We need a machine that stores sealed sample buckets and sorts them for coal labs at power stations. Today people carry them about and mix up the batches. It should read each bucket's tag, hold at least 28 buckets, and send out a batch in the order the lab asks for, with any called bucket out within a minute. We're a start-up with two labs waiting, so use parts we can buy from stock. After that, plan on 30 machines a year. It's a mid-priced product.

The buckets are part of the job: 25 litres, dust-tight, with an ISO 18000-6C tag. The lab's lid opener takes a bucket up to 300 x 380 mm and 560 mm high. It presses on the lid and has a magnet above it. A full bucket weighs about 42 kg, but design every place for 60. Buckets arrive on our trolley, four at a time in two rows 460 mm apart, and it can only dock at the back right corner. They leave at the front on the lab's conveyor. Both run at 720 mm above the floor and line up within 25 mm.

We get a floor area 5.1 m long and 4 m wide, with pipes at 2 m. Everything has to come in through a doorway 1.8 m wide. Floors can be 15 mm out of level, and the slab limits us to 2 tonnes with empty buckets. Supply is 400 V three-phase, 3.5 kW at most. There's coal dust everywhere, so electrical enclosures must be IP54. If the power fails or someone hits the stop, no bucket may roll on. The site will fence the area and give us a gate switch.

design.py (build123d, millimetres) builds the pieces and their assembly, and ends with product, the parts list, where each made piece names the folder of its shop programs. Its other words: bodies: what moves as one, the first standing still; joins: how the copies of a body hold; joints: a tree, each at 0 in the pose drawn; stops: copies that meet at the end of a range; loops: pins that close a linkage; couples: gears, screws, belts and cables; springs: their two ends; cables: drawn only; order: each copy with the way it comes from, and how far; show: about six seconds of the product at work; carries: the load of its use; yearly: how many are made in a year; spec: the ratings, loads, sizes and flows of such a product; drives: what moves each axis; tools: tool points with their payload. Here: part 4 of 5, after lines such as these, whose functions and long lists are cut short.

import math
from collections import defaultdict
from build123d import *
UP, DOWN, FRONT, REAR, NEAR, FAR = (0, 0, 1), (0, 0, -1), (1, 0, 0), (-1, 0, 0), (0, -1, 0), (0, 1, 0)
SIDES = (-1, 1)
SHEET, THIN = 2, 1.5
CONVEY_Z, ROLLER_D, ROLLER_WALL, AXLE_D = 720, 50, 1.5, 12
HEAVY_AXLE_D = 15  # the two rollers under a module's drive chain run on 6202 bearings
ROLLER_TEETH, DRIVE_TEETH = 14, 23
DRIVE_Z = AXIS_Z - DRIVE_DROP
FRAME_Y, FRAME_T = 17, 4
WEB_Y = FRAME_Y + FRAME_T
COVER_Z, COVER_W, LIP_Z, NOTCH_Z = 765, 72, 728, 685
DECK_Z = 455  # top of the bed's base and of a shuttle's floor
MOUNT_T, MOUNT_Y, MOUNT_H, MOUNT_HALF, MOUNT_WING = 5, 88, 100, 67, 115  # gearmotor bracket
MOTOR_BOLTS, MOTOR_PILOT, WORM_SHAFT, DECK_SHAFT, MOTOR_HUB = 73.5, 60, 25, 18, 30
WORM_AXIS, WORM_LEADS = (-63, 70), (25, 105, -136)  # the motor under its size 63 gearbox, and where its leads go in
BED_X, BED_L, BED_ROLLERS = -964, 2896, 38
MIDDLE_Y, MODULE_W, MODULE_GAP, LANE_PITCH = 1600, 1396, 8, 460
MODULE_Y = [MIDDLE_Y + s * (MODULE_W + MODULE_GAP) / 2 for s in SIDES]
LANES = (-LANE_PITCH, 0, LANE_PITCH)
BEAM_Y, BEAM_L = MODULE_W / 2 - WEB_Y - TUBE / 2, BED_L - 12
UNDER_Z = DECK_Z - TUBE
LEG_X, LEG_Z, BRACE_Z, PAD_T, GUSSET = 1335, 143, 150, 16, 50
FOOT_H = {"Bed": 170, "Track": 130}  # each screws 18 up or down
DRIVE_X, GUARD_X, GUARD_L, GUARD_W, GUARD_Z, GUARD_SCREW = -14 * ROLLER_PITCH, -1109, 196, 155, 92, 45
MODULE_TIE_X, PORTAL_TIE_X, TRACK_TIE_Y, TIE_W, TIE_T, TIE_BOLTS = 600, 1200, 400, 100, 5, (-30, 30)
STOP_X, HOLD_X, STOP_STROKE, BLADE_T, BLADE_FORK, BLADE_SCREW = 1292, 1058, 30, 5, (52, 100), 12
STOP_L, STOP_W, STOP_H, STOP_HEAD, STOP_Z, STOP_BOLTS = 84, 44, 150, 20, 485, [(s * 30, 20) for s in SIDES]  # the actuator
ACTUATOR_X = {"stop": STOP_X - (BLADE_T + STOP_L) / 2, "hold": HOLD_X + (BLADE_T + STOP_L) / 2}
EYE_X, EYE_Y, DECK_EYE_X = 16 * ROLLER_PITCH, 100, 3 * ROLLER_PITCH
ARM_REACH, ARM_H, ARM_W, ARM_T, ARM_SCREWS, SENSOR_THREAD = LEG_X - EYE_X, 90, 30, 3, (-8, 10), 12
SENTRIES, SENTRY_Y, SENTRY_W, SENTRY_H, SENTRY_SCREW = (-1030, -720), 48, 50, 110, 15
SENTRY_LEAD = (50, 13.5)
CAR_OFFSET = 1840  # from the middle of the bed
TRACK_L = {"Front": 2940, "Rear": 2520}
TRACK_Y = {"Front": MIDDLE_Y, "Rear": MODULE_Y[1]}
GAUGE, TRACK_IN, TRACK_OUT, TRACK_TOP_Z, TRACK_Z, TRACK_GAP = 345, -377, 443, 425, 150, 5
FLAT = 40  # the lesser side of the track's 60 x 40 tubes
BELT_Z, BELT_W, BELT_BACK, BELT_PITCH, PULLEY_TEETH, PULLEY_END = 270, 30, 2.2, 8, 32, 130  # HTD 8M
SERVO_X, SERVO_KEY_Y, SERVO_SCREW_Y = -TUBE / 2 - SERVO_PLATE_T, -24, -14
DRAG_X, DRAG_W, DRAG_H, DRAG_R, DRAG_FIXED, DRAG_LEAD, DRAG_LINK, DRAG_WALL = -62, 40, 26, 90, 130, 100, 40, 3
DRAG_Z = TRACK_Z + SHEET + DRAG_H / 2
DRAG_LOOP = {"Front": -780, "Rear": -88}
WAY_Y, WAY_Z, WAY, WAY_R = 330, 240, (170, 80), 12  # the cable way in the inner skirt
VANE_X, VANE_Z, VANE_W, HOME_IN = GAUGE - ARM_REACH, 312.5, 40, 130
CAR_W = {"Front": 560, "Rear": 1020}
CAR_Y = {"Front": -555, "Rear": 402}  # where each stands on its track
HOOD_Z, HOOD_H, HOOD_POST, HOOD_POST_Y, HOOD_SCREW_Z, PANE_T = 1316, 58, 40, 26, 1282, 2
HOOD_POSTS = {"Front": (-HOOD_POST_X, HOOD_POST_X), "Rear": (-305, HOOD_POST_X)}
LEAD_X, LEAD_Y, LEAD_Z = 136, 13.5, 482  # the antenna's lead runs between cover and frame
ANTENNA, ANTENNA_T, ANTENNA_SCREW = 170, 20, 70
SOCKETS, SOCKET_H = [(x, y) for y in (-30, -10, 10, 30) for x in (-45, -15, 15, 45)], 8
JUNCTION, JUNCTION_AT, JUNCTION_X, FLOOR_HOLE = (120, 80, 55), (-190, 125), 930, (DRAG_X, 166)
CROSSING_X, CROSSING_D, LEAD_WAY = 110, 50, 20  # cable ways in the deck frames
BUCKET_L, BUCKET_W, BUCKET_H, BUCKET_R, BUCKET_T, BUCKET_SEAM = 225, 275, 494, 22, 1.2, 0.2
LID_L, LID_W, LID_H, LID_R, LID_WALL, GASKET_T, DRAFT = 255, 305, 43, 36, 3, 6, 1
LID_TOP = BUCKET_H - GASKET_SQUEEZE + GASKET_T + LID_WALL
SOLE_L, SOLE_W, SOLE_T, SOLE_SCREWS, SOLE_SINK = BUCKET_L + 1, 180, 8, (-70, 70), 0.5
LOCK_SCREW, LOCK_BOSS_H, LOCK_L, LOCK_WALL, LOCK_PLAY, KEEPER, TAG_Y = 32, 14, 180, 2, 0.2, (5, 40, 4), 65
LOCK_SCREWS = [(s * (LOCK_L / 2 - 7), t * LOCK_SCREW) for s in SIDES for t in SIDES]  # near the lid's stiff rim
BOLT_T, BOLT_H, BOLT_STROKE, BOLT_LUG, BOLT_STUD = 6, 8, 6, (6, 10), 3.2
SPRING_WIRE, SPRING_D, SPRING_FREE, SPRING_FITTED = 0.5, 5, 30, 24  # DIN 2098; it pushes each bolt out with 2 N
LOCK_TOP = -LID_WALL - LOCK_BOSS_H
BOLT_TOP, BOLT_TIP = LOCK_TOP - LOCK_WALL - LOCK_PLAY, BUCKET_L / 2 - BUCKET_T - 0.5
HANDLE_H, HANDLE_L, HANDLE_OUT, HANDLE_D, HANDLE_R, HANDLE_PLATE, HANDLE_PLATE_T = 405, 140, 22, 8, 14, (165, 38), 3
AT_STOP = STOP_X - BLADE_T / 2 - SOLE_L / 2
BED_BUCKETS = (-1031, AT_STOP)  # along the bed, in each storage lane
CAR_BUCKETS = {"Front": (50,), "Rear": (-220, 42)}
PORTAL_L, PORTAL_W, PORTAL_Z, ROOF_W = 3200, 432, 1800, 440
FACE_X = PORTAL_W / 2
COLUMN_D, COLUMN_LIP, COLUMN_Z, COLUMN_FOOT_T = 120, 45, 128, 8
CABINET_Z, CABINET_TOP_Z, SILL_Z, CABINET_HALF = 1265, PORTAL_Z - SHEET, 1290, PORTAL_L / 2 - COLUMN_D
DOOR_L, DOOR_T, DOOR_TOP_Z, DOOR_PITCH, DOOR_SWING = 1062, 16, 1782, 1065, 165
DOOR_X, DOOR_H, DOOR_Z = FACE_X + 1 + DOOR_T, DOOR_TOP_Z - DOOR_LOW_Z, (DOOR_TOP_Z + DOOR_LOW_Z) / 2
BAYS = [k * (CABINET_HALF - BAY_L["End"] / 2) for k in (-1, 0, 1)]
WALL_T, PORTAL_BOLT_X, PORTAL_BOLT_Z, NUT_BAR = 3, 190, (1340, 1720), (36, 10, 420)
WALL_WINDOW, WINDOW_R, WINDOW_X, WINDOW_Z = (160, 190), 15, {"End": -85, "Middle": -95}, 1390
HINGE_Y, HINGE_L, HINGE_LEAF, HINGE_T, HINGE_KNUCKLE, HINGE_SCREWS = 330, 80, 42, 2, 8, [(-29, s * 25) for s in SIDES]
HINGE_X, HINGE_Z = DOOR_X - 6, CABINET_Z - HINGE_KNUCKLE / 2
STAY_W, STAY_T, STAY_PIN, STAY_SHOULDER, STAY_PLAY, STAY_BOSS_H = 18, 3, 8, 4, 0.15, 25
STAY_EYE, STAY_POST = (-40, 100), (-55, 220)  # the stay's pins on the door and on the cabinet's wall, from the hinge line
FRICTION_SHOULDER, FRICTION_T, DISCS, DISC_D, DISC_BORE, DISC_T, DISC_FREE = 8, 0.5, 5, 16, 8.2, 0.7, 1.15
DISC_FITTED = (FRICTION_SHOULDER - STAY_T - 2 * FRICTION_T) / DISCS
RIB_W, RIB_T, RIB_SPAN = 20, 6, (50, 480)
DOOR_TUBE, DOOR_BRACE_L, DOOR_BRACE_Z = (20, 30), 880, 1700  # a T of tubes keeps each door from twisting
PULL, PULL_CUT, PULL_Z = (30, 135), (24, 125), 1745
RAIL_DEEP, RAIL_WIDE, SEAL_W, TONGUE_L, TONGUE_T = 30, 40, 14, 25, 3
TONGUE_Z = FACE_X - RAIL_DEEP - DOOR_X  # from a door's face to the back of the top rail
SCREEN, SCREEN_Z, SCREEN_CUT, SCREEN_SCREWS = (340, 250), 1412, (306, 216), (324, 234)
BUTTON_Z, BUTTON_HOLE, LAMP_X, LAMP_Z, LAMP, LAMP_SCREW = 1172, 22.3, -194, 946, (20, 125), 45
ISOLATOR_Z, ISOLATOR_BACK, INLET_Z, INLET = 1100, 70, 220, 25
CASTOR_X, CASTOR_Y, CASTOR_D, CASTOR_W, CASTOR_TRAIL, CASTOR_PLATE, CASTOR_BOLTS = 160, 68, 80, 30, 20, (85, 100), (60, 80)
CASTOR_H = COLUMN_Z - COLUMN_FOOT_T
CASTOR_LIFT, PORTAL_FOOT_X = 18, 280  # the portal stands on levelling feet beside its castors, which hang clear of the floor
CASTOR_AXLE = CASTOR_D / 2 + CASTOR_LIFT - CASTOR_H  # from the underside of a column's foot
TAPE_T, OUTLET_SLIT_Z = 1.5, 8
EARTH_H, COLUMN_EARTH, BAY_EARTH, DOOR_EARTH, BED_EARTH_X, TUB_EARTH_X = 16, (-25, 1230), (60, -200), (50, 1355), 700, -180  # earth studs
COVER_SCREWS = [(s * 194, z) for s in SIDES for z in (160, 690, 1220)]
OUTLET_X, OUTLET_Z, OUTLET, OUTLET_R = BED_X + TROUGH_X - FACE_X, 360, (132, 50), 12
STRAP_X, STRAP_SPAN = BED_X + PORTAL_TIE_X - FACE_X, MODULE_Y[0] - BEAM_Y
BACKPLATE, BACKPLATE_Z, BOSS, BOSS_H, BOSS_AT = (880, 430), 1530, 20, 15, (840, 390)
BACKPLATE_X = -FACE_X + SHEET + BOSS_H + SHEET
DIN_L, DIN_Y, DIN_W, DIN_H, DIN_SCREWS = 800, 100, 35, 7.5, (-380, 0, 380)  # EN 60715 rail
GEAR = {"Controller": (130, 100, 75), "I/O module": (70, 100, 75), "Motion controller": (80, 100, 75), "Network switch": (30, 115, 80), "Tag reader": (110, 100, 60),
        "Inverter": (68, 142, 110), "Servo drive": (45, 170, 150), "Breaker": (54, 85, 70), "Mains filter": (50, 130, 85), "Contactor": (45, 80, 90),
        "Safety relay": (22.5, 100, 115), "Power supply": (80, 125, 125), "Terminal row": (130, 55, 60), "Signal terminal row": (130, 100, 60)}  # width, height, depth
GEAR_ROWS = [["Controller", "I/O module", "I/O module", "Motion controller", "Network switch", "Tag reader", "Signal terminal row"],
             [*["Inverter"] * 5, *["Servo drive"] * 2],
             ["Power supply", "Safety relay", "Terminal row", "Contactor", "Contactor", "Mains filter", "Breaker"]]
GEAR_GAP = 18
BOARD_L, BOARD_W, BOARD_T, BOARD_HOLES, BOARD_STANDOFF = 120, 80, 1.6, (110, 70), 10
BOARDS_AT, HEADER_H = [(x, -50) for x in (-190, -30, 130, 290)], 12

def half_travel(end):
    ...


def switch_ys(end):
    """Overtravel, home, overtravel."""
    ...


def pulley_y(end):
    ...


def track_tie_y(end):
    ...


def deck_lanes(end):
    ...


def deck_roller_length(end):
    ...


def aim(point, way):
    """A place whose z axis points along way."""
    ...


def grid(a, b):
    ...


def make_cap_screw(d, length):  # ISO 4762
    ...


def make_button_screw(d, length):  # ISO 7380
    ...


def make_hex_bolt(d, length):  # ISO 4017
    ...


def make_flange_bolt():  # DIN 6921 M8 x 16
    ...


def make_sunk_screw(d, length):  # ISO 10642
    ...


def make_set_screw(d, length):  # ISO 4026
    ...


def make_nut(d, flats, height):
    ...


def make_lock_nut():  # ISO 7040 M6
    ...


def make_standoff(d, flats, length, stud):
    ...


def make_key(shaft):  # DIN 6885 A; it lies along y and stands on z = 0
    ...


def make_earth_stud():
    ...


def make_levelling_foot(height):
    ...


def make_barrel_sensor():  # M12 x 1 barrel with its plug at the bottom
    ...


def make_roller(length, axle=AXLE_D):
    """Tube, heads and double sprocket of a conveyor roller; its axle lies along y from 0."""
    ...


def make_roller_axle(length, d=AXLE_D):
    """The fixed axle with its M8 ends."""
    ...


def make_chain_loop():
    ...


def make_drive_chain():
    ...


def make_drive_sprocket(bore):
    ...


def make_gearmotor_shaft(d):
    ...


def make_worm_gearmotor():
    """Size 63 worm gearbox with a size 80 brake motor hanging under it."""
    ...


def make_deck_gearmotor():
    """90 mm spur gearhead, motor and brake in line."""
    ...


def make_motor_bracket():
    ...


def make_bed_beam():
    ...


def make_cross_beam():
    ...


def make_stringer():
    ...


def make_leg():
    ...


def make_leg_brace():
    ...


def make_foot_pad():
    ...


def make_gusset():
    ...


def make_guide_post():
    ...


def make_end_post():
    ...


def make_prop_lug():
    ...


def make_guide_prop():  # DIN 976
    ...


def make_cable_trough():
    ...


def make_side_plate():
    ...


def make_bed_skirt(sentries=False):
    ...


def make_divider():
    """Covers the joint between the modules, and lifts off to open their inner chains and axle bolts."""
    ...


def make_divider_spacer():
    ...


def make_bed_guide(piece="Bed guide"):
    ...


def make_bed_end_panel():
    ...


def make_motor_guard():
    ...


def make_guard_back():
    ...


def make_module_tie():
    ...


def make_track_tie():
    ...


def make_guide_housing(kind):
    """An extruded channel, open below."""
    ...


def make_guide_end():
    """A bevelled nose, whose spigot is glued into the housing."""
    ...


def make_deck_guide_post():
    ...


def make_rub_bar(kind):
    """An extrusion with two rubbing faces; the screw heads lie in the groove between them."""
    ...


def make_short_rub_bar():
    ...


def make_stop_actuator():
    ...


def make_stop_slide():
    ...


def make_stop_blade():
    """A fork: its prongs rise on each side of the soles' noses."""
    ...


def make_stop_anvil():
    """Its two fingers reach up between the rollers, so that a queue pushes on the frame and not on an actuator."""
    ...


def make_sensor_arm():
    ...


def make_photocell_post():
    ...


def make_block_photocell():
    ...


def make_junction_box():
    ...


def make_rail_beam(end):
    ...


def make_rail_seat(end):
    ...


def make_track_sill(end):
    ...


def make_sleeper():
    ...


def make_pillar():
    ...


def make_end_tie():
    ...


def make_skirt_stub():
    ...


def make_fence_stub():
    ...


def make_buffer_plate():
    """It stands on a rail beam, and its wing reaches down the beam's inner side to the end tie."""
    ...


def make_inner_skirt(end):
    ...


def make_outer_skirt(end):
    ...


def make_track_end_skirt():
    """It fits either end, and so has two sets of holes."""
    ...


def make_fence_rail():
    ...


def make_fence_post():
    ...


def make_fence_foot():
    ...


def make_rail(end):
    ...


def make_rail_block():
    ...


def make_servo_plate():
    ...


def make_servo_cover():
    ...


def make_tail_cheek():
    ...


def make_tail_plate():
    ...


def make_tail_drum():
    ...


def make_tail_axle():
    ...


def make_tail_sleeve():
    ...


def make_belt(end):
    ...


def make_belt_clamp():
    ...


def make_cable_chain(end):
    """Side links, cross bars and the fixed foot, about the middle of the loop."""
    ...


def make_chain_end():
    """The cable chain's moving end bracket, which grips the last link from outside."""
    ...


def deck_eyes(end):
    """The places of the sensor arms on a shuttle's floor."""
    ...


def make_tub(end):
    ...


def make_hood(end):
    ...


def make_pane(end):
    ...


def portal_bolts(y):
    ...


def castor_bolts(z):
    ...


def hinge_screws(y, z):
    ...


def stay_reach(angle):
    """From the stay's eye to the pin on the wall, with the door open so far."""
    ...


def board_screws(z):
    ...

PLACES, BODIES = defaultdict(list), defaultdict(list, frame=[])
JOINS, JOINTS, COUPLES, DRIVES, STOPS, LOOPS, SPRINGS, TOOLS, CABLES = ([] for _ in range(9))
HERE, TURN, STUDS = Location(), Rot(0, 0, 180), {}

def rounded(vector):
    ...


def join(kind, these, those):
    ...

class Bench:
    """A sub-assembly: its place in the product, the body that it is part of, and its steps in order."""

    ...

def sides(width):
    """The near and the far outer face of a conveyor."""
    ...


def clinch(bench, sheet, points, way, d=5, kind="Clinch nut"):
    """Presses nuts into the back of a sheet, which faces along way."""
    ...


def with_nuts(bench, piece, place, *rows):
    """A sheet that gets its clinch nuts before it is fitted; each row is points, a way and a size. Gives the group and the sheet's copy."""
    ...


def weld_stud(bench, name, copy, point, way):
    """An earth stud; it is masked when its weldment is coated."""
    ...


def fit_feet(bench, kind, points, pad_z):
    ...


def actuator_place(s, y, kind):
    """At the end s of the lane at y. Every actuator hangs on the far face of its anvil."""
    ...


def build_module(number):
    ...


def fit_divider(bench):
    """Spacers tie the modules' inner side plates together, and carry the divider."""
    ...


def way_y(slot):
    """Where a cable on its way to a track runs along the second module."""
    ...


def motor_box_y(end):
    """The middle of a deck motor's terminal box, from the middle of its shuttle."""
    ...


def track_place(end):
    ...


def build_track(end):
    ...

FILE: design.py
def build_bucket(number, place):
    """The lid comes off at the plant's opener, which presses it down while its magnet draws both bolts back; it is one body with its bucket"""
    name, spring_z, half = f"bucket {number}", BOLT_TOP - BOLT_H / 2, SPRING_FITTED / 2
    bench = Bench(name + " with lid", place, name)
    top, bolts = bench.within(Pos(0, 0, LID_TOP), name), {}
    case = top.put("Lid lock", [HERE])
    spring = top.screws("Lock spring", [(-half, 0, spring_z)], FRONT, travel=LOCK_L)
    for s, turn in zip(SIDES, (TURN, HERE)):
        bolts[s] = top.put("Lock bolt", [HERE], FRONT, 100, turn, f"{name} bolt {(3 + s) // 2}")[0]
    lid = top.put("Lid", [HERE], UP, 80)
    gasket = top.put("Lid gasket", [Pos(0, 0, -LID_WALL - GASKET_T)], DOWN, 60)
    top.screws("Tapping screw", [(x, y, LOCK_TOP - LOCK_WALL) for x, y in LOCK_SCREWS], DOWN)
    join("glue", lid, gasket + top.put("Tag", [Pos(0, TAG_Y, -LID_WALL)], DOWN, 60))
    for s, turn in zip(SIDES, (TURN, HERE)):
        joint = f"{name} bolt {(3 + s) // 2}"
        top.joint(joint, "slide", (half, 0, spring_z), REAR, turn, range=[0, BOLT_STROKE])
        STOPS.extend({"joint": joint, "at": at_, "between": [bolts[s], *stop]} for at_, stop in ((0, lid), (BOLT_STROKE, case)))
    SPRINGS.append({"copy": spring[0], **{word: [f"{name} bolt {(3 + s) // 2}", top.point(s * half, 0, spring_z)] for word, s in zip(("from", "to"), SIDES)}})

    can = Bench(name + " can", place, name)
    body = can.put("Bucket body", [HERE])
    group, bottom = with_nuts(can, "Bucket floor", Pos(0, 0, SOLE_T), ([(x, 0, THIN) for x in SOLE_SCREWS], UP, 5, "Blind clinch nut"))
    can.step(group, DOWN, 50)
    join("weld", body, bottom + can.put("Latch keeper", [turn * Pos(BUCKET_L / 2 - BUCKET_T, 0, LID_TOP + BOLT_TOP) for turn in (HERE, TURN)], UP, 30))
    for turn in (HERE, TURN):
        wall = turn * Pos(0, -BUCKET_W / 2, HANDLE_H) * Rot(90, 0, 0)
        join("weld", can.put("Handle plate", [HERE], UP, 30, wall), body + can.put("Handle", [Pos(0, 0, HANDLE_PLATE_T)], UP, 30, wall))
    can.put("Bucket sole", [HERE], DOWN, 30)
    can.screws("Sunk screw M5x16", [(x, 0, SOLE_SINK) for x in SOLE_SCREWS], DOWN, travel=30)
    bench.fit(can, DOWN, 80)
    bench.steps[-1]["aside"] = {bolt: bench.way((-s * BOLT_STROKE, 0, 0)) for s, bolt in bolts.items()}
    join("rests", gasket, body)
    return bench


def panel(x, y, z, way):
    """A place on an upright panel, with its y axis up."""
    return Plane(origin=(x, y, z), x_dir=Vector(UP).cross(Vector(way)), z_dir=way).location


def fit_switch(bench, name, place, head, block_, kind, axis, reach):
    pair = bench.step(bench.copies(f"{head} bezel", [place]) + bench.copies(head, [place], name), UP, 40, place)
    bench.put(block_, [HERE], DOWN, 30, place)
    bench.joint(name, kind, (0, 0, 11), axis, place, range=[0, reach], holds_by=pair)


def build_column(name, piece, place, earth_x):
    bench = Bench(name, place)
    shell = bench.put(piece, [HERE])
    clinch(bench, shell, [(x, COLUMN_D - SHEET, z) for x, z in COVER_SCREWS], NEAR)
    foot = bench.put("Column foot", [HERE], DOWN, 50)
    join("weld", shell, foot + bench.put("Nut bar", [Pos(s * PORTAL_BOLT_X, COLUMN_D - SHEET) for s in SIDES], UP, 500))
    join("weld", foot, bench.put("Foot pad", [Pos(s * PORTAL_FOOT_X, COLUMN_D / 2, CASTOR_H) for s in SIDES], DOWN, 60))
    weld_stud(bench, name, shell[0], (earth_x, SHEET, COLUMN_EARTH[1]), FAR)
    for s in SIDES:
        seat, castor = Pos(s * CASTOR_X, CASTOR_Y, CASTOR_H), f"{name} castor {(3 + s) // 2}"
        hub = seat * Pos(0, -CASTOR_TRAIL, CASTOR_AXLE)
        bench.step(bench.copies("Castor plate", [seat]) + bench.copies("Castor fork", [seat], castor) + bench.copies("Castor wheel", [hub], castor + " wheel"), DOWN, 50)
        bench.joint(castor, "hinge", (0, 0, -8), UP, seat)
        bench.within(hub, castor).joint(castor + " wheel", "hinge", (0, 0, 0), FRONT)
    bench.screws("Hex bolt M8x12", castor_bolts(CASTOR_H - 3), DOWN, travel=110)
    fit_feet(bench, "Bed", [(s * PORTAL_FOOT_X, COLUMN_D / 2) for s in SIDES], CASTOR_H)
    return bench


def gear_xs(bay):
    widths = [GEAR[kind][0] for kind in GEAR_ROWS[bay]]
    first = -(sum(widths) + GEAR_GAP * (len(widths) - 1)) / 2
    return [first + sum(widths[:k]) + k * GEAR_GAP + width / 2 for k, width in enumerate(widths)]


def backplate_place(bay):
    return panel(BACKPLATE_X, BAYS[bay], BACKPLATE_Z, FRONT)


def build_backplate(bay, place):
    bench = Bench(f"backplate {bay + 1}", place)
    plate = bench.put("Backplate", [HERE])
    clinch(bench, plate, [(x, DIN_Y, -SHEET) for x in DIN_SCREWS], DOWN)
    if bay == 0:
        clinch(bench, plate, board_screws(-SHEET), DOWN, 3)
    rail = bench.put("DIN rail", [Pos(0, DIN_Y)], UP, 30)
    bench.screws("Button screw M5x8", [(x, DIN_Y, 1) for x in DIN_SCREWS], UP)
    for kind, x in zip(GEAR_ROWS[bay], gear_xs(bay)):
        join("snap", bench.put(kind, [Pos(x, DIN_Y)], UP, 30), rail)
    if bay == 0:
        bench.screws("Standoff M3x10", board_screws(0), UP)
        bench.put("Stop driver board", [Pos(x, y, BOARD_STANDOFF) for x, y in BOARDS_AT], UP, 30)
        bench.screws("Cap screw M3x6", board_screws(BOARD_STANDOFF + BOARD_T), UP)
    return bench


def stay_seat(wall_y, inward):
    return HINGE_X + STAY_POST[0], wall_y + inward * (WALL_T / 2 + STAY_BOSS_H), HINGE_Z + STAY_POST[1]


def fit_door(bench, bay, rail, wall_y, inward):
    name, y = f"door {bay + 1}", (bay - 1) * DOOR_PITCH
    door, face, latch = Bench(name + " unit", bench.at, name), Pos(DOOR_X, y, DOOR_Z) * Rot(0, 90, 0), name + " latch"
    leaf, grip = door.put("Door", [face]), face * Pos(DOOR_Z - PULL_Z, 0)
    for place in [Pos(HINGE_X, BAYS[bay] + s * HINGE_Y, HINGE_Z) for s in SIDES]:
        join("weld", leaf, door.step(door.copies("Hinge door leaf", [place]) + door.copies("Hinge frame leaf", [place], "frame"), DOWN, 30)[:1])
    post, tube_x = stay_seat(wall_y, inward), DOOR_X - THIN - DOOR_TUBE[0] / 2
    eye = Vector(HINGE_X + STAY_EYE[0], post[1] + inward * STAY_SHOULDER, HINGE_Z + STAY_EYE[1])
    rib = door.put("Door rib", [Pos(HINGE_X, eye.Y + inward * RIB_T / 2, HINGE_Z)], REAR, 50)
    brace = door.put("Door brace", [Pos(tube_x, eye.Y + inward * (RIB_T + DOOR_BRACE_L / 2), DOOR_BRACE_Z)], REAR, 50)
    spine = door.put("Door spine", [Pos(tube_x, y, HINGE_Z + RIB_SPAN[0])], REAR, 50)
    join("weld", leaf + brace, rib + spine)
    join("weld", leaf, brace)
    weld_stud(door, name, leaf[0], (DOOR_X - THIN, y + DOOR_EARTH[0], DOOR_EARTH[1]), REAR)
    slant = Pos(eye.X, post[1] + inward * STAY_SHOULDER / 2, eye.Z) * Rot(0, -math.degrees(math.atan2(stay_reach(0).Y, stay_reach(0).X)), 0)
    stay = door.put("Door stay", [slant], REAR, 80, body=name + " stay")
    door.screws("Shoulder screw", [eye], (0, -inward, 0), travel=20)
    pack = aim(post, (0, inward, 0))  # washers and springs are taped to the stay until the wall's pin is through them
    door.put("Friction washer", [pack, pack * Pos(0, 0, FRICTION_T + STAY_T)], REAR, 80, body="frame")
    for k in range(DISCS):
        door.put("Disc spring", [pack * Pos(0, 0, 2 * FRICTION_T + STAY_T + (k + k % 2) * DISC_FITTED) * Rot(180 * (k % 2), 0, 0)], REAR, 80, body="frame")
    seal = door.put("Door seal", [face], REAR, 300)
    join("glue", leaf, seal)
    pull = door.step(door.copies("Door pull", [grip]) + door.copies("Latch spindle", [grip], latch), FRONT, 70)
    join("snap", pull[:1], leaf)
    tongue = door.put("Latch tongue", [Pos(0, 0, TONGUE_Z)], DOWN, 30, grip, latch)
    door.screws("Lock nut M6", [(0, 0, TONGUE_Z - TONGUE_T)], DOWN, grip, latch, 30)
    bench.steps.append({"group": door.name, "steps": door.steps})
    bench.lead(["@" + door.name], (0, 0, -14), (40, 0, 0), (0, 0, 14), (300, 0, 0))
    bench.screws("Button screw M5x8", hinge_screws(BAYS[bay], CABINET_Z - HINGE_T), DOWN)
    pin = bench.screws("Friction screw", [post], (0, inward, 0))
    parked = (1 if bay < 2 else -1) * (half_travel("Front") - 100) - CAR_Y["Front"]  # the shuttle stands clear of the door
    bench.joint(name, "hinge", (HINGE_X, y, HINGE_Z), FAR, range=[0, DOOR_SWING], after={latch: 90, "front shuttle": parked}, holds_by=tongue + rail)
    door.joint(name + " stay", "hinge", (0, 0, 0), FAR, slant)
    LOOPS.append({"between": [name + " stay", "frame"], "type": "slot", "at": bench.point(post[0], slant.position.Y, post[2]), "axis": list(FAR), "along": bench.way(FRONT, slant)})
    door.joint(latch, "hinge", (0, 0, TONGUE_Z), UP, grip, range=[0, 90], holds_by=pull)
    STOPS.extend([{"joint": name, "at": DOOR_SWING, "between": stay + pin}, {"joint": name, "at": 0, "between": seal + rail}])


PORTAL = Pos(FACE_X, MIDDLE_Y)
NEAR_COLUMN, FAR_COLUMN = (PORTAL * side for side in sides(PORTAL_L))


def build_portal():
    bench = Bench("portal", PORTAL)
    bays = bench.put("End bay", [Pos(0, BAYS[0])]) + bench.put("Middle bay", [HERE], FAR, 100) + bench.put("End bay", [Pos(0, BAYS[2])], FAR, 100)
    for bay, y in zip(bays, BAYS):
        clinch(bench, [bay], hinge_screws(y, CABINET_Z + SHEET), UP)
    wall_ys = [WALL_T / 2 - CABINET_HALF, -DOOR_PITCH / 2, DOOR_PITCH / 2, CABINET_HALF - WALL_T / 2]
    ends = bench.put("End wall", [Pos(0, y) for y in wall_ys[::3]], UP, 100)
    partitions = bench.put("Partition", [Pos(0, y) for y in wall_ys[1:3]], UP, 100)
    for bay, walls in zip(bays, ([ends[0], partitions[0]], partitions, [partitions[1], ends[1]])):
        join("weld", [bay], walls)
    for k, bay in enumerate(bays):
        join("weld", [bay], bench.put("Boss", [Pos(x, y, -SHEET) for x, y in grid(*BOSS_AT)], UP, 50, backplate_place(k)))
        weld_stud(bench, f"bay {k + 1}", bay, (BAY_EARTH[0], (k - 1) * DOOR_PITCH + BAY_EARTH[1], CABINET_Z + SHEET), UP)
    stays = ((ends[0], wall_ys[0], 1), (partitions[0], wall_ys[1], 1), (ends[1], wall_ys[3], -1))
    for wall, y, inward in stays:
        join("weld", [wall], bench.screws("Stay boss", [stay_seat(y, inward)], (0, inward, 0)))
    mullions = bench.put("Mullion", [Pos(FACE_X - RAIL_DEEP / 2, y, (CABINET_TOP_Z - RAIL_WIDE + SILL_Z) / 2) for y in wall_ys[1:3]], FRONT, 100)
    rail = bench.put("Top rail", [Pos(FACE_X - RAIL_DEEP / 2, 0, CABINET_TOP_Z - RAIL_WIDE / 2)], UP, 100)
    for mullion, partition in zip(mullions, partitions):
        join("weld", [mullion], [partition])
    join("weld", rail, mullions + ends)
    roof = bench.put("Roof", [Pos((ROOF_W - PORTAL_W) / 2, 0, CABINET_TOP_Z)], UP, 100)
    join("weld", roof, bays + rail + ends + partitions)
    join("weld", bays[1:2], bays[::2])
    bench.put("Wall edge strip", [Pos(WINDOW_X[kind], y - WALL_T / 2, WINDOW_Z) for kind, y in zip(("End", "Middle", "Middle", "End"), wall_ys)], FAR, 30)

    near = build_column("near column", "Screen column", NEAR_COLUMN, COLUMN_EARTH[0])
    far = build_column("far column", "Supply column", FAR_COLUMN, -COLUMN_EARTH[0])
    for shell, wall in zip(("Screen column-1", "Supply column-1"), ends):
        join("glue", [shell], [wall, *roof])  # a bead of polyurethane sealant in the bolted seams
    screen, lamp = panel(0, 0, SCREEN_Z, NEAR), panel(LAMP_X, 0, LAMP_Z, NEAR)
    near.put("Screen", [HERE], UP, 80, screen)
    near.screws("Cap screw M4x6", [(x, y, -SHEET) for x, y in grid(*SCREEN_SCREWS)], DOWN, screen)
    near.put("Status lamp", [HERE], UP, 30, lamp)
    near.screws("Cap screw M3x6", [(0, s * LAMP_SCREW, -SHEET) for s in SIDES], DOWN, lamp)
    fit_switch(near, "stop button", panel(0, 0, BUTTON_Z, NEAR), "Stop button", "Stop button contacts", "slide", DOWN, 5)
    fit_switch(far, "isolator", panel(FACE_X, COLUMN_D / 2, ISOLATOR_Z, FRONT), "Isolator", "Isolator contacts", "hinge", DOWN, 90)
    far.screws("Mains gland", [(FACE_X, COLUMN_D / 2, INLET_Z)], FRONT)
    far.screws("Gland nut", [(FACE_X - SHEET, COLUMN_D / 2, INLET_Z)], REAR)
    for s, column_, side in zip(SIDES, (near, far), sides(PORTAL_L)):
        bench.fit(column_, (0, s, 0), 200)
        bench.screws("Hex bolt M10x16", portal_bolts(COLUMN_D + WALL_T), FAR, side)
        cover, seat = Bench(column_.name + " cover", bench.at), Pos(0, s * (CABINET_HALF - TAPE_T - THIN / 2) - THIN / 2)
        join("glue", cover.put("Column cover", [seat]), cover.put("Cover tape", [Pos(0, COLUMN_D)], NEAR, 30, side))
        cover.put("Cable entry", [seat * Pos(OUTLET_X, 0, OUTLET_Z) * Rot(0, 90 + 90 * s, 0)], (0, -s, 0), 30)
        bench.fit(cover, (0, -s, 0), 100)
        bench.screws("Button screw M5x8", [(x, COLUMN_D + TAPE_T + THIN, z) for x, z in COVER_SCREWS], FAR, side)
    for bay in range(3):
        bench.fit(build_backplate(bay, bench.at * backplate_place(bay)), FRONT, 500)
        bench.screws("Cap screw M6x12", [(x, y, 0) for x, y in grid(*BOSS_AT)], UP, backplate_place(bay))
    for bay, (_, wall_y, inward) in enumerate(stays):
        fit_door(bench, bay, rail, wall_y, inward)
    return bench


floor = Bench("machine")
for number in range(2):
    floor.fit(build_module(number), FAR, 500)
for x in (BED_X - MODULE_TIE_X, BED_X + MODULE_TIE_X):
    floor.put("Module tie", [Pos(x, MIDDLE_Y, UNDER_Z) * Rot(0, 0, 90)], DOWN, 100)
    floor.screws("Hex bolt M6x20", [(x + u, y - s * BEAM_Y, UNDER_Z - TIE_T) for s, y in zip(SIDES, MODULE_Y) for u in TIE_BOLTS], DOWN)
fit_divider(floor)
for end in TRACK_L:
    place, ys = track_place(end), [s * track_tie_y(end) for s in SIDES]
    floor.fit(build_track(end), FRONT, 500, place)
    floor.put("Track tie", [Pos((LEG_X - CAR_OFFSET - GAUGE) / 2, y, TRACK_Z) for y in ys], DOWN, 80, place)
    for screw, x in (("Hex bolt M6x20", LEG_X - CAR_OFFSET), ("Hex bolt M5x16", -GAUGE)):
        floor.screws(screw, [(x, y + v, TRACK_Z - TIE_T) for y in ys for v in TIE_BOLTS], DOWN, place)
floor.fit(build_portal(), UP, 1500)
for s, turn in zip(SIDES, (HERE, TURN)):
    place = PORTAL * Pos(STRAP_X, s * PORTAL_L / 2) * turn
    floor.put("Portal strap", [HERE], DOWN, 80, place)
    for screw, y, z in (("Hex bolt M6x12", COLUMN_D / 2, CASTOR_H), ("Hex bolt M6x20", STRAP_SPAN, UNDER_Z)):
        floor.screws(screw, [(x, y, z - TIE_T) for x in TIE_BOLTS], DOWN, place)
PLUG_AT = (-320, PORTAL_L - COLUMN_D / 2, 30)
floor.put("Mains plug", [aim(PLUG_AT, REAR)], UP, 100)

# The buckets only stand on the rollers. Those on a shuttle leave it outward, to the plant's conveyor, or inward once it lines up with a lane.
EXIT_Y, RUN, HANDOVER = MODULE_Y[1], 900, 700
BUCKETS = defaultdict(list)


def stand_bucket(group, bench, place, moves, **words):
    bucket = build_bucket(sum(map(len, BUCKETS.values())) + 1, bench.at * place * (TURN if group.startswith("rear") else HERE))
    BUCKETS[group].append(bucket.body)
    floor.steps.append({"group": bucket.name, "steps": bucket.steps})
    bench.lead(["@" + bucket.name], *moves)
    bench.joint(bucket.body, "slide", (0, 0, 0), FRONT, place, loose=True, **words)


for number, y in enumerate(MODULE_Y):
    for lane in LANES[::2]:
        for x, reach in zip(BED_BUCKETS, ([-AT_STOP - BED_BUCKETS[0], RUN], [-RUN, 0])):
            stand_bucket(f"module {number + 1}", floor, Pos(BED_X + x, y + lane, CONVEY_Z), [(0, 0, 20), (-500, 0, 0), (0, 0, 600)] if x > 0 else [(0, 0, 600)], range=reach)
for end, sign in (("Front", 1), ("Rear", -1)):
    car = floor.within(track_place(end) * Pos(0, CAR_Y[end]), f"{end.lower()} shuttle")
    for lane in deck_lanes(end):
        after = {car.body: sign * (EXIT_Y - TRACK_Y[end]) - lane - CAR_Y[end]}
        inner, *outer = CAR_BUCKETS[end]
        ahead = {f"bucket {sum(map(len, BUCKETS.values())) + 2}": RUN} if outer else {}
        stand_bucket(car.body, car, Pos(inner, lane, CONVEY_Z), [(0, 0, 20), (800, 0, 0)], range=[-HANDOVER, RUN], after={**after, **ahead})
        for x in outer:
            stand_bucket(car.body, car, Pos(x, lane, CONVEY_Z), [(0, 0, 20), (800, 0, 0)], range=[0, RUN])


# ---------------------------------------------------------------- Cables
# Ties hold them every 300 and at both ends of each cable chain; the ties and the cables' plugs aren't drawn

POWER, FEEDBACK, SIGNAL, COAX, EARTH = "orange rubber", "purple rubber", "grey rubber", "black rubber", "green rubber"
GEAR_Z, GEAR_X = BACKPLATE_Z + DIN_Y, BACKPLATE_X + 35
COLUMN_RUN, RUN_Z, SOCKET_Z = 90, DECK_Z + 15, DECK_Z + JUNCTION[2] + SOCKET_H
LANES_USED = {-1: 0, 1: 0}


def at(frame, *points):
    return [(frame * Pos(*point)).position for point in points]


def wire(d, finish, fixed, moving=(), body=None):
    """A cable along straight runs with rounded corners; the second list of points rides on a shuttle."""
    through = []
    for owner, points in (("frame", fixed), (body, moving)):
        runs = [b - a for a, b in zip(points, points[1:])]
        cuts = [0, *[3.1 * d * math.tan(math.radians(a.get_angle(b)) / 2) for a, b in zip(runs, runs[1:])], 0]
        for k, run in enumerate(runs):
            way = run.normalized()
            through += [[owner, rounded(point), rounded(way)] for point in (points[k] + way * cuts[k], points[k + 1] - way * cuts[k + 1])]
    CABLES.append({"d": d, "finish": finish, "through": through})


def terminal(bay, k, side=-1, shift=0):
    """A cable's first run, out of the foot or the head of the k-th unit on a rail."""
    y, z = BAYS[bay] + gear_xs(bay)[k] + shift, GEAR_Z + side * GEAR[GEAR_ROWS[bay][k]][1] / 2
    return at(PORTAL, (GEAR_X, y, z), (GEAR_X, y, z + side * 30))


def link(d, finish, first, second, level):
    """From one terminal to another, by way of a level in the cabinet."""
    wire(d, finish, [first[0], *[Vector(end[0].X, end[0].Y, level) for end in (first, second)], second[0]])


def to_column(start, side):
    """Takes the next free lane through the cabinet and ends at the top of a column."""
    lane = LANES_USED[side]
    LANES_USED[side] += 1
    x, z = FACE_X + OUTLET_X + 9 * lane - 52, WINDOW_Z + 70 - 12 * lane
    return [*start, Vector(x, start[0].Y, z), Vector(x, MIDDLE_Y + side * (PORTAL_L / 2 - COLUMN_RUN), z)]


def to_bed(start, side, y, z):
    """Down a column, along the troughs to y, and up out of them to z. Power lies below the signals."""
    points = to_column(start, side)
    x, column_y, level = points[-1].X, points[-1].Y, OUTLET_Z - OUTLET_SLIT_Z * side
    return [*points, Vector(x, column_y, level), Vector(x, y, level), Vector(x, y, z)]


def to_socket(box, k, last):
    """From wherever a cable has come, over to socket k of a junction box."""
    top = (box * Pos(*SOCKETS[k], SOCKET_Z)).position
    level = SOCKET_Z + 38 + 5 * k
    return [Vector(last.X, last.Y, level), Vector(top.X, top.Y, level), top]


def to_track(start, side, end, slot):
    """On to a track, in through the inner skirt. Gives the points and the track's y of that cable."""
    y = way_y(slot)
    points = to_bed(start, side, y, RUN_Z)
    x = BED_X + (1 if end == "Front" else -1) * (LEG_X - 110)
    return [*points, Vector(x, y, RUN_Z), Vector(x, y, WAY_Z)], abs(y - TRACK_Y[end])


def through_chain(d, finish, start, side, end, slot, x, onward):
    place, x = track_place(end), DRAG_X + x
    points, y = to_track(start, side, end, slot)
    upper = DRAG_Z + 2 * DRAG_R
    points += at(place, (-220, y, WAY_Z), (-160, y, DRAG_Z), (x, y, DRAG_Z), (x, DRAG_LOOP[end], DRAG_Z))
    riding = at(place, (x, DRAG_LOOP[end], upper)) + at(place * Pos(0, CAR_Y[end]), (x, FLOOR_HOLE[1], upper), (x, FLOOR_HOLE[1], onward[0][2]), *onward)
    wire(d, finish, points, riding, f"{end.lower()} shuttle")

def wire_cabinet():
    supply, high, low = lambda k, side=1, shift=0: terminal(2, k, side, shift), GEAR_Z + 115, GEAR_Z - 110
    column_y = PLUG_AT[1]
    cord = [(-140, PLUG_AT[2]), (-140, INLET_Z), (150, INLET_Z), (150, ISOLATOR_Z - 12), (ISOLATOR_BACK, ISOLATOR_Z - 12)]
    wire(13, COAX, at(HERE, PLUG_AT, *[(x, column_y, z) for x, z in cord]))
    feed = to_column(supply(6, -1), 1)
    wire(8, POWER, feed + at(HERE, (feed[-1].X, feed[-1].Y, ISOLATOR_Z + 120), (feed[-1].X, column_y, ISOLATOR_Z + 60), (feed[-1].X, column_y, ISOLATOR_Z + 19)))
    link(8, POWER, supply(6), supply(5), high)
    link(8, POWER, supply(5, -1, -10), supply(4, -1), low)
    link(8, POWER, supply(4), supply(3), high - 20)
    link(8, POWER, supply(3, -1, -10), supply(2, -1, 40), low + 20)
    link(7, POWER, supply(6, 1, 18), supply(0, 1, 18), high + 18)
    link(5, SIGNAL, supply(0), supply(1, 1, -5), high - 20)
    for k in (3, 4):
        link(4, SIGNAL, supply(1, 1, 5), supply(k, 1, -14), high + 5 * k - 12)
    link(8, POWER, supply(2, -1, -40), terminal(1, 6, -1, 16), WINDOW_Z - 80)
    link(8, SIGNAL, supply(0, -1, -15), terminal(0, 6, -1, 58), WINDOW_Z - 65)
    link(5, SIGNAL, supply(0, -1), supply(4, -1, 14), low - 30)
    link(5, SIGNAL, supply(4, 1, 14), supply(3, 1, 14), high - 35)
    link(5, SIGNAL, supply(3, -1, 12), terminal(0, 6, -1, 9), WINDOW_Z - 35)
    link(6, FEEDBACK, terminal(0, 3, -1, 20), terminal(1, 0, -1, -26), WINDOW_Z - 50)
    link(4, SIGNAL, terminal(0, 0, -1, 40), supply(1, -1), WINDOW_Z - 22)
    for k in (5, 6):
        link(5, SIGNAL, supply(0, -1, 15 * (k - 4)), terminal(1, k, -1, -19), WINDOW_Z + 60 - 10 * k)
    for k in (0, 1):
        link(5, FEEDBACK, terminal(0, k, 1, GEAR[GEAR_ROWS[0][k]][0] / 2 - 10), terminal(0, k + 1, 1, -25), high - 40)
        link(7, SIGNAL, terminal(0, 6, 1, 40 - 20 * k), terminal(0, k + 1, 1, -8), high + 20 - 10 * k)
    for k in range(6):
        link(7, POWER, terminal(1, k, 1, 6), terminal(1, k + 1, 1, -6), high)
        link(4, FEEDBACK, terminal(1, k, 1, 17), terminal(1, k + 1, 1, -17), high - 13)
        link(4, SIGNAL, terminal(0, 6, 1, 50 - 20 * k), terminal(0, k, 1, 8), high - 6 * k)
    for k in (0, 3, 5):
        link(5, FEEDBACK, terminal(0, 4, -1, 4 * k - 10), terminal(0, k, -1, -25), low + 30 - 2 * k)
    for k, (x, y) in enumerate(BOARDS_AT):
        for start, (u, v) in ((terminal(0, 1 + k // 2, -1, 20 * (k % 2) - 10), (0, 29)), (terminal(0, 6, -1, 35 + 5 * k), (-51, -13)), (terminal(0, 6, -1, 15 + 5 * k), (7, -27))):
            plug = at(PORTAL * backplate_place(0), *[(x + u, y + v, BOARD_STANDOFF + BOARD_T + z) for z in (70, HEADER_H)])
            wire(5, SIGNAL, [*start, Vector(plug[0].X, start[1].Y, start[1].Z - 25), *plug])
    for d, start, (x, y, z) in ((5, terminal(0, 6, -1, -55), (-60, 45, SCREEN_Z - 60)), (5, terminal(0, 4, -1, -3), (-30, 45, SCREEN_Z - 60)),
                                (5, terminal(2, 1), (0, 47, BUTTON_Z)), (4, terminal(0, 0, -1, 20), (LAMP_X, 0, LAMP_Z))):
        points = to_column(start, -1)
        wire(d, SIGNAL, points + [Vector(points[-1].X, points[-1].Y, z)] + at(NEAR_COLUMN, (x, COLUMN_RUN, z), (x, y, z)))


def wire_module(number):
    bed = Pos(BED_X, MODULE_Y[number])
    motor = bed * sides(MODULE_W)[0] * Pos(DRIVE_X, MOUNT_Y, DRIVE_Z)
    for d, finish, shift in ((9, POWER, -1), (6, FEEDBACK, 1)):
        y = MODULE_Y[number] - 286 + 6 * shift
        box = at(motor * Pos(10 * shift, 0), WORM_LEADS)[0]
        wire(d, finish, to_bed(terminal(1, number, -1, 10 * shift), 1, y, RUN_Z) + [Vector(box.X, y, RUN_Z), Vector(box.X, y, box.Z), box])
    for s, turn in zip(SIDES, (TURN, HERE)):
        box = bed * Pos(0, LANE_PITCH / 2) * turn * Pos(JUNCTION_X, 0)
        trunk = to_bed(terminal(0, 6, -1, -45 + 9 * (2 * number + (s > 0))), -1, MODULE_Y[number] + 150 + 10 * s, RUN_Z)
        trunk.append(Vector(BED_X + s * JUNCTION_X - 130 * s, trunk[-1].Y, RUN_Z))
        wire(8, SIGNAL, trunk + to_socket(box, 0, trunk[-1]))
        for k, y in enumerate(LANES):
            lead = at(bed * Pos(0, y) * turn, (EYE_X, EYE_Y, DECK_Z + ARM_H - 32), (EYE_X, EYE_Y, DECK_Z + 22), (EYE_X, 12, DECK_Z + 22), (JUNCTION_X + 90, 12, DECK_Z + 22))
            wire(5, SIGNAL, lead + to_socket(box, 4 + k, lead[-1]))
            for socket, kind, x, out in ((1 + k, "stop", JUNCTION_X + 70, 50), (12 + k, "hold", JUNCTION_X + 80, 42)):
                lead = at(bed * actuator_place(s, y, kind), (0, STOP_W / 2, 35), (0, out, 35), (s * (x - ACTUATOR_X[kind]), out, 35))
                wire(5, SIGNAL, lead + to_socket(box, socket, lead[-1]))
        if s < 0:
            for k, x in enumerate(SENTRIES):
                (u, v), eye_z = SENTRY_LEAD, COVER_Z + SENTRY_H - 25
                way = -785 - 20 * k
                lead = at(bed * sides(MODULE_W)[0], (x + 32, SENTRY_Y + 12, eye_z), (x + u, SENTRY_Y + 12, eye_z), (x + u, v, eye_z - 60), (x + u, v, 610), (way, v, 610), (way, v, 520), (way, 600, 520))
                wire(4, SIGNAL, lead + to_socket(box, 7 + k, lead[-1]))
        if number == 1:
            end = "Front" if s > 0 else "Rear"
            for k, y in enumerate(switch_ys(end)):
                x, way, low = VANE_X, WAY_Y - 58 + 8 * k, TRACK_Z + FLAT + 12 + 7 * k
                lead = at(track_place(end), (x, y, TRACK_Z + FLAT + ARM_H - 32), (x, y, low), (x, way, low), (-120, way, 212), (LEG_X - CAR_OFFSET - 360, way, 212))
                wire(5, SIGNAL, lead + to_socket(box, 9 + k, lead[-1]))


def wire_shuttle(number, end):
    name, half, car = f"{end.lower()} shuttle", CAR_W[end] / 2, track_place(end) * Pos(0, CAR_Y[end])
    for slot, (d, finish, y) in enumerate(((8, POWER, 160), (6, FEEDBACK, 195))):
        points, way = to_track(terminal(1, 5 + number, -1, 14 * slot - 10), 1, end, slot)
        x = SERVO_X - y
        wire(d, finish, points + at(track_place(end), (x, way, WAY_Z), (x, pulley_y(end) - 220, WAY_Z), (x, pulley_y(end) - 100, 196), (x, pulley_y(end), 196), (x, pulley_y(end), BELT_Z - 40)))
    box_y, hole_y = motor_box_y(end), FLOOR_HOLE[1]
    through_chain(7, POWER, terminal(1, 2 + number), 1, end, 2, -12.5, [(-CROSSING_X - 12, hole_y, DRIVE_Z), (-CROSSING_X - 12, -box_y, DRIVE_Z), (-70, -box_y, DRIVE_Z)])
    if end == "Rear":
        through_chain(7, POWER, terminal(1, 4), 1, end, 3, -5, [(130, hole_y, 610), (130, box_y, 610), (130, box_y, DRIVE_Z), (70, box_y, DRIVE_Z)])
    socket = Vector(JUNCTION_AT) + Vector(SOCKETS[0])
    through_chain(7, SIGNAL, terminal(0, 6, -1, 9 * number - 9), -1, end, 4, 2.5, [(socket.X, socket.Y, 590), (socket.X, socket.Y, SOCKET_Z)])
    middle, top, low = sum(HOOD_POSTS[end]) / 2, HOOD_Z - 8, LEAD_Z - 4
    for k, (s, lane) in enumerate(zip((1, -1), deck_lanes(end)[::-1])):
        under = [(LEAD_X, hole_y, low)] if end == "Front" else [(80, hole_y, low), (80, s * (half - 110), low), (LEAD_X, s * (half - 110), low)]
        if s < 0:
            under[1:1] = [(CROSSING_X, 70, DRIVE_Z - 8), (CROSSING_X, -70, DRIVE_Z - 8), (80, -200, low)]
        side_y, level = s * (half - LEAD_Y), HOOD_Z - THIN - BOSS_H - ANTENNA_T / 2
        through_chain(4, COAX, terminal(0, 5, -1, 15 * (number + k)), -1, end, 5 + k, 9 + 4.5 * k, [
            *under, (LEAD_X, side_y, low), (LEAD_X, side_y, top), (LEAD_X, side_y - s * 60, top), (middle, lane + s * (ANTENNA / 2 + 25), level), (middle, lane + s * ANTENNA / 2, level)])
    for k, eye in enumerate(deck_eyes(end)):
        x, y, _ = (eye * Pos(-ARM_REACH, 0)).position
        lead = [(x, y, DECK_Z + ARM_H - 32), (x, y, DECK_Z + 28)]
        if y < 0 and end == "Rear":
            lead += [(x, -150, DECK_Z + 28), (math.copysign(CROSSING_X - 10, x), -60, DRIVE_Z + 8), (math.copysign(CROSSING_X - 10, x), 70, DRIVE_Z + 8)]
        else:
            lead.append((x, 120 if x > 0 else 50 if y < 0 else 220, DECK_Z + 28))
        lead = at(car, *lead)
        wire(5, SIGNAL, [], lead + to_socket(car * Pos(*JUNCTION_AT), 4 + k, lead[-1]), name)


def lug(name, way, run=40):
    """An earth lead's first run, from its ring under a stud's nut."""
    ring_, way = at(STUDS[name], (0, 0, 4))[0], Vector(way).normalized()
    return [ring_ + way * 6, ring_ + way * (6 + run)]


def tip(name):
    """An earth lead's last run, along a stud's axis onto its end."""
    return at(STUDS[name], (0, 0, EARTH_H + 40), (0, 0, EARTH_H))


def wire_earths():
    terminal_ = [(ISOLATOR_BACK + x, PLUG_AT[1], ISOLATOR_Z + 10) for x in (0, 50)]  # the isolator's earth terminal takes the mains cord's core
    wire(4, EARTH, at(HERE, *terminal_) + lug("far column", DOWN)[::-1])
    for bay, column_ in (("bay 1", "near column"), ("bay 3", "far column")):
        start, end = lug(bay, REAR), tip(column_)
        x, y, z = end[0].X, start[0].Y, WINDOW_Z - 60
        wire(4, EARTH, [start[0], Vector(x, y, start[0].Z), Vector(x, y, z), Vector(x, end[0].Y, z), *end])
    row, end = terminal(2, 2)[0], lug("bay 3", FAR)
    wire(4, EARTH, [row, Vector(row.X, row.Y, end[0].Z), Vector(end[0].X, row.Y, end[0].Z), end[0]])
    for k in (1, 2, 3):
        start = lug(f"bay {k}", FRONT)
        wire(4, EARTH, [*start, start[1] + Vector(0, 0, 70)], tip(f"door {k}"), f"door {k}")
    end = lug("module 2", FAR)
    wire(4, EARTH, to_bed(terminal(2, 2, -1, 20), 1, end[1].Y, end[1].Z) + end[::-1])
    start, end = lug("module 2", NEAR, 70), lug("module 1", FAR, 70)
    wire(4, EARTH, [*start, start[1] + Vector(0, -80, 40), end[1] + Vector(0, 80, 40), *end[::-1]])
    for s, end in zip(SIDES, ("Rear", "Front")):
        start, last = lug("module 2", (s, -1, 0))[0], tip(f"{end} track")[1]
        x, y, z = BED_X + s * (LEG_X - 110), way_y(7), start.Z
        wire(4, EARTH, [start, Vector(start.X + s * (start.Y - y), y, z), Vector(x, y, z), Vector(x, y, WAY_Z), Vector(last.X, y, WAY_Z), last])
        name, car = f"{end.lower()} shuttle", track_place(end) * Pos(0, CAR_Y[end])
        wire(4, EARTH, [], at(car, *[(x, -motor_box_y(end), z) for x, z in ((-50, DRIVE_Z - 30), (-50, DECK_Z + 4), (TUB_EARTH_X + 6, DECK_Z + 4))]), name)


wire_cabinet()
for number, end in enumerate(TRACK_L):
    wire_module(number)
    wire_shuttle(number, end)
wire_earths()


# ---------------------------------------------------------------- The work: the front shuttle brings its bucket to a lane while the stores move up

def convey(name, travel):
    """The turn of a gearmotor that moves its rollers' tops so far."""
    return {name: round(travel / (math.pi * ROLLER_D) * 360 * ROLLER_TEETH / DRIVE_TEETH)}


def move_up(number, travel):
    """A module runs rearward; its raised stop blades halt the rear buckets, and the hold blades then rise behind them."""
    moves = convey(f"module {number + 1}", -travel)
    for k, bucket in enumerate(BUCKETS[f"module {number + 1}"]):
        moves[bucket] = -travel if k % 2 else -AT_STOP - BED_BUCKETS[0]
    return moves


SHOW = [{"move": {"front shuttle": EXIT_Y - TRACK_Y["Front"] - CAR_Y["Front"], "rear shuttle": -LANE_PITCH / 2 - CAR_Y["Rear"], **move_up(0, 550),
                  **{f"rear stop {k + 1}": STOP_STROKE for k in range(6)}}, "seconds": 3.7},
        {"move": {f"rear hold {k + 1}": STOP_STROKE for k in range(3)}, "seconds": 0.5},
        {"move": {**move_up(1, HANDOVER), **convey("front deck", -HANDOVER), BUCKETS["front shuttle"][0]: -HANDOVER,
                  **convey("rear deck 1", 200), **convey("rear deck 2", -200), **{bucket: 200 for bucket in BUCKETS["rear shuttle"]}}, "seconds": 4.7}]


def placed(piece, shape):
    return [place * shape for place in PLACES[piece]]


if __name__ == "__main__":
    assembly = Compound(children=[
        *placed("Bed beam", make_bed_beam()),  # Bed beam
        *placed("Cross beam", make_cross_beam()),  # Cross beam
        *placed("Stringer", make_stringer()),  # Stringer
        *placed("Leg", make_leg()),  # Leg
        *placed("Leg brace", make_leg_brace()),  # Leg brace
        *placed("Foot pad", make_foot_pad()),  # Foot pad
        *placed("Gusset", make_gusset()),  # Gusset
        *placed("Guide post", make_guide_post()),  # Guide post
        *placed("End post", make_end_post()),  # End post
        *placed("Prop lug", make_prop_lug()),  # Prop lug
        *placed("Guide prop", make_guide_prop()),  # Guide prop
        *placed("Stop anvil", make_stop_anvil()),  # Stop anvil
        *placed("Cable trough", make_cable_trough()),  # Cable trough
        *placed("Side plate", make_side_plate()),  # Side plate
        *placed("Bed end panel", make_bed_end_panel()),  # Bed end panel
        *placed("Bed skirt", make_bed_skirt()),  # Bed skirt
        *placed("Sensor skirt", make_bed_skirt(sentries=True)),  # Sensor skirt
        *placed("Divider", make_divider()),  # Divider
        *placed("Divider spacer", make_divider_spacer()),  # Divider spacer
        *placed("Bed guide", make_bed_guide()),  # Bed guide
        *placed("Rear divider guide", make_bed_guide("Rear divider guide")),  # Rear divider guide
        *placed("Front divider guide", make_bed_guide("Front divider guide")),  # Front divider guide
        *placed("Steel guide", make_bed_guide("Steel guide")),  # Steel guide
        *placed("Motor bracket", make_motor_bracket()),  # Motor bracket
        *placed("Motor guard", make_motor_guard()),  # Motor guard
        *placed("Guard back", make_guard_back()),  # Guard back
        *placed("Module tie", make_module_tie()),  # Module tie
        *placed("Track tie", make_track_tie()),  # Track tie
        *placed("Short rub bar", make_short_rub_bar()),  # Short rub bar
        *placed("Plain guide housing", make_guide_housing("Plain")),  # Plain guide housing
        *placed("Plain rub bar", make_rub_bar("Plain")),  # Plain rub bar
        *placed("Long guide housing", make_guide_housing("Long")),  # Long guide housing
        *placed("Long rub bar", make_rub_bar("Long")),  # Long rub bar
        *placed("Deck guide housing", make_guide_housing("Deck")),  # Deck guide housing
        *placed("Deck rub bar", make_rub_bar("Deck")),  # Deck rub bar
        *placed("Deck guide post", make_deck_guide_post()),  # Deck guide post
        *placed("Guide end", make_guide_end()),  # Guide end
        *placed("Stop blade", make_stop_blade()),  # Stop blade
        *placed("Sensor arm", make_sensor_arm()),  # Sensor arm
        *placed("Photocell post", make_photocell_post()),  # Photocell post
        *placed("Bed roller", make_roller(MODULE_W - 2 * WEB_Y)),  # Bed roller
        *placed("Bed roller axle", make_roller_axle(MODULE_W - 2 * WEB_Y)),  # Bed roller axle
        *placed("Heavy roller", make_roller(MODULE_W - 2 * WEB_Y, HEAVY_AXLE_D)),  # Heavy roller
        *placed("Heavy roller axle", make_roller_axle(MODULE_W - 2 * WEB_Y, HEAVY_AXLE_D)),  # Heavy roller axle
        *placed("Front roller", make_roller(deck_roller_length("Front"))),  # Front roller
        *placed("Front roller axle", make_roller_axle(deck_roller_length("Front"))),  # Front roller axle
        *placed("Rear roller", make_roller(deck_roller_length("Rear"))),  # Rear roller
        *placed("Rear roller axle", make_roller_axle(deck_roller_length("Rear"))),  # Rear roller axle
        *placed("Chain loop", make_chain_loop()),  # Chain loop
        *placed("Drive chain", make_drive_chain()),  # Drive chain
        *placed("Worm drive sprocket", make_drive_sprocket(WORM_SHAFT)),  # Worm drive sprocket
        *placed("Deck drive sprocket", make_drive_sprocket(DECK_SHAFT)),  # Deck drive sprocket
        *placed("Worm gearmotor", make_worm_gearmotor()),  # Worm gearmotor
        *placed("Worm gearmotor shaft", make_gearmotor_shaft(WORM_SHAFT)),  # Worm gearmotor shaft
        *placed("Deck gearmotor", make_deck_gearmotor()),  # Deck gearmotor
        *placed("Deck gearmotor shaft", make_gearmotor_shaft(DECK_SHAFT)),  # Deck gearmotor shaft
        *placed("Stop actuator", make_stop_actuator()),  # Stop actuator
        *placed("Stop slide", make_stop_slide()),  # Stop slide
        *placed("Lane photocell", make_barrel_sensor()),  # Lane photocell
        *placed("Block photocell", make_block_photocell()),  # Block photocell
        *placed("Junction box", make_junction_box()),  # Junction box
        *placed("Bed levelling foot", make_levelling_foot(FOOT_H["Bed"])),  # Bed levelling foot
        *placed("Track levelling foot", make_levelling_foot(FOOT_H["Track"])),  # Track levelling foot
        *placed("Key 6x6", make_key(DECK_SHAFT)),  # Key 6x6
        *placed("Key 8x7", make_key(WORM_SHAFT)),  # Key 8x7
        *placed("Flange bolt M8x16", make_flange_bolt()),  # Flange bolt M8x16
        *placed("Earth stud", make_earth_stud()),  # Earth stud
        *placed("Lock nut M6", make_lock_nut()),  # Lock nut M6
        *placed("Standoff M6x15", make_standoff(6, 10, FRAME_Y - SHEET, 10)),  # Standoff M6x15
        *placed("Nut M16", make_nut(16, 24, 14.8)),  # Nut M16
        *placed("Nut M10", make_nut(10, 16, 8.4)),  # Nut M10
        *placed("Thin nut M12x1", make_nut(12, 18, 6)),  # Thin nut M12x1
        *placed("Cap screw M3x6", make_cap_screw(3, 6)),  # Cap screw M3x6
        *placed("Cap screw M3x8", make_cap_screw(3, 8)),  # Cap screw M3x8
        *placed("Cap screw M4x6", make_cap_screw(4, 6)),  # Cap screw M4x6
        *placed("Cap screw M5x8", make_cap_screw(5, 8)),  # Cap screw M5x8
        *placed("Cap screw M5x10", make_cap_screw(5, 10)),  # Cap screw M5x10
        *placed("Cap screw M5x16", make_cap_screw(5, 16)),  # Cap screw M5x16
        *placed("Cap screw M6x12", make_cap_screw(6, 12)),  # Cap screw M6x12
        *placed("Cap screw M6x16", make_cap_screw(6, 16)),  # Cap screw M6x16
        *placed("Cap screw M6x20", make_cap_screw(6, 20)),  # Cap screw M6x20
        *placed("Cap screw M6x30", make_cap_screw(6, 30)),  # Cap screw M6x30
        *placed("Cap screw M6x50", make_cap_screw(6, 50)),  # Cap screw M6x50
        *placed("Cap screw M6x55", make_cap_screw(6, 55)),  # Cap screw M6x55
        *placed("Cap screw M8x16", make_cap_screw(8, 16)),  # Cap screw M8x16
        *placed("Button screw M5x6", make_button_screw(5, 6)),  # Button screw M5x6
        *placed("Button screw M5x8", make_button_screw(5, 8)),  # Button screw M5x8
        *placed("Button screw M5x10", make_button_screw(5, 10)),  # Button screw M5x10
        *placed("Button screw M5x12", make_button_screw(5, 12)),  # Button screw M5x12
        *placed("Button screw M5x20", make_button_screw(5, 20)),  # Button screw M5x20
        *placed("Button screw M6x10", make_button_screw(6, 10)),  # Button screw M6x10
        *placed("Button screw M6x16", make_button_screw(6, 16)),  # Button screw M6x16
        *placed("Hex bolt M5x16", make_hex_bolt(5, 16)),  # Hex bolt M5x16
        *placed("Hex bolt M6x12", make_hex_bolt(6, 12)),  # Hex bolt M6x12
        *placed("Hex bolt M6x16", make_hex_bolt(6, 16)),  # Hex bolt M6x16
        *placed("Hex bolt M6x20", make_hex_bolt(6, 20)),  # Hex bolt M6x20
        *placed("Hex bolt M8x12", make_hex_bolt(8, 12)),  # Hex bolt M8x12
        *placed("Hex bolt M8x16", make_hex_bolt(8, 16)),  # Hex bolt M8x16
        *placed("Hex bolt M8x70", make_hex_bolt(8, 70)),  # Hex bolt M8x70
        *placed("Hex bolt M10x16", make_hex_bolt(10, 16)),  # Hex bolt M10x16
        *placed("Sunk screw M5x16", make_sunk_screw(5, 16)),  # Sunk screw M5x16
        *placed("Sunk screw M5x20", make_sunk_screw(5, 20)),  # Sunk screw M5x20
        *placed("Sunk screw M5x60", make_sunk_screw(5, 60)),  # Sunk screw M5x60
        *placed("Dark sunk screw M5x16", make_sunk_screw(5, 16)),  # Dark sunk screw M5x16
        *placed("Set screw M6x10", make_set_screw(6, 10)),  # Set screw M6x10
        *placed("Set screw M6x12", make_set_screw(6, 12)),  # Set screw M6x12
        *placed("Front rail beam", make_rail_beam("Front")),  # Front rail beam
        *placed("Front rail seat", make_rail_seat("Front")),  # Front rail seat
        *placed("Front sill", make_track_sill("Front")),  # Front sill
        *placed("Front inner skirt", make_inner_skirt("Front")),  # Front inner skirt
        *placed("Front outer skirt", make_outer_skirt("Front")),  # Front outer skirt
        *placed("Front tub", make_tub("Front")),  # Front tub
        *placed("Front hood", make_hood("Front")),  # Front hood
        *placed("Front pane", make_pane("Front")),  # Front pane
        *placed("Front rail", make_rail("Front")),  # Front rail
        *placed("Front rail block", make_rail_block()),  # Front rail block
        *placed("Front belt", make_belt("Front")),  # Front belt
        *placed("Front cable chain", make_cable_chain("Front")),  # Front cable chain
        *placed("Front chain end", make_chain_end()),  # Front chain end
        *placed("Rear rail beam", make_rail_beam("Rear")),  # Rear rail beam
        *placed("Rear rail seat", make_rail_seat("Rear")),  # Rear rail seat
        *placed("Rear sill", make_track_sill("Rear")),  # Rear sill
        *placed("Rear inner skirt", make_inner_skirt("Rear")),  # Rear inner skirt
        *placed("Rear outer skirt", make_outer_skirt("Rear")),  # Rear outer skirt
        *placed("Rear tub", make_tub("Rear")),  # Rear tub
        *placed("Rear hood", make_hood("Rear")),  # Rear hood
        *placed("Rear pane", make_pane("Rear")),  # Rear pane
        *placed("Rear rail", make_rail("Rear")),  # Rear rail
        *placed("Rear rail block", make_rail_block()),  # Rear rail block
        *placed("Rear belt", make_belt("Rear")),  # Rear belt
        *placed("Rear cable chain", make_cable_chain("Rear")),  # Rear cable chain
        *placed("Rear chain end", make_chain_end()),  # Rear chain end
        *placed("Sleeper", make_sleeper()),  # Sleeper
        *placed("Pillar", make_pillar()),  # Pillar
        *placed("End tie", make_end_tie()),  # End tie
        *placed("Skirt stub", make_skirt_stub()),  # Skirt stub
        *placed("Fence stub", make_fence_stub()),  # Fence stub
        *placed("Buffer plate", make_buffer_plate()),  # Buffer plate
        *placed("Track end skirt", make_track_end_skirt()),  # Track end skirt
        *placed("Fence rail", make_fence_rail()),  # Fence rail
        *placed("Fence post", make_fence_post()),  # Fence post
        *placed("Fence foot", make_fence_foot()),  # Fence foot
        *placed("Servo plate", make_servo_plate()),  # Servo plate
        *placed("Servo cover", make_servo_cover()),  # Servo cover
        *placed("Tail cheek", make_tail_cheek()),  # Tail cheek
        *placed("Tail plate", make_tail_plate()),  # Tail plate
        *placed("Tail drum", make_tail_drum()),  # Tail drum
        *placed("Tail axle", make_tail_axle()),  # Tail axle
        *placed("Tail sleeve", make_tail_sleeve()),  # Tail sleeve
        *placed("Belt clamp", make_belt_clamp()),  # Belt clamp
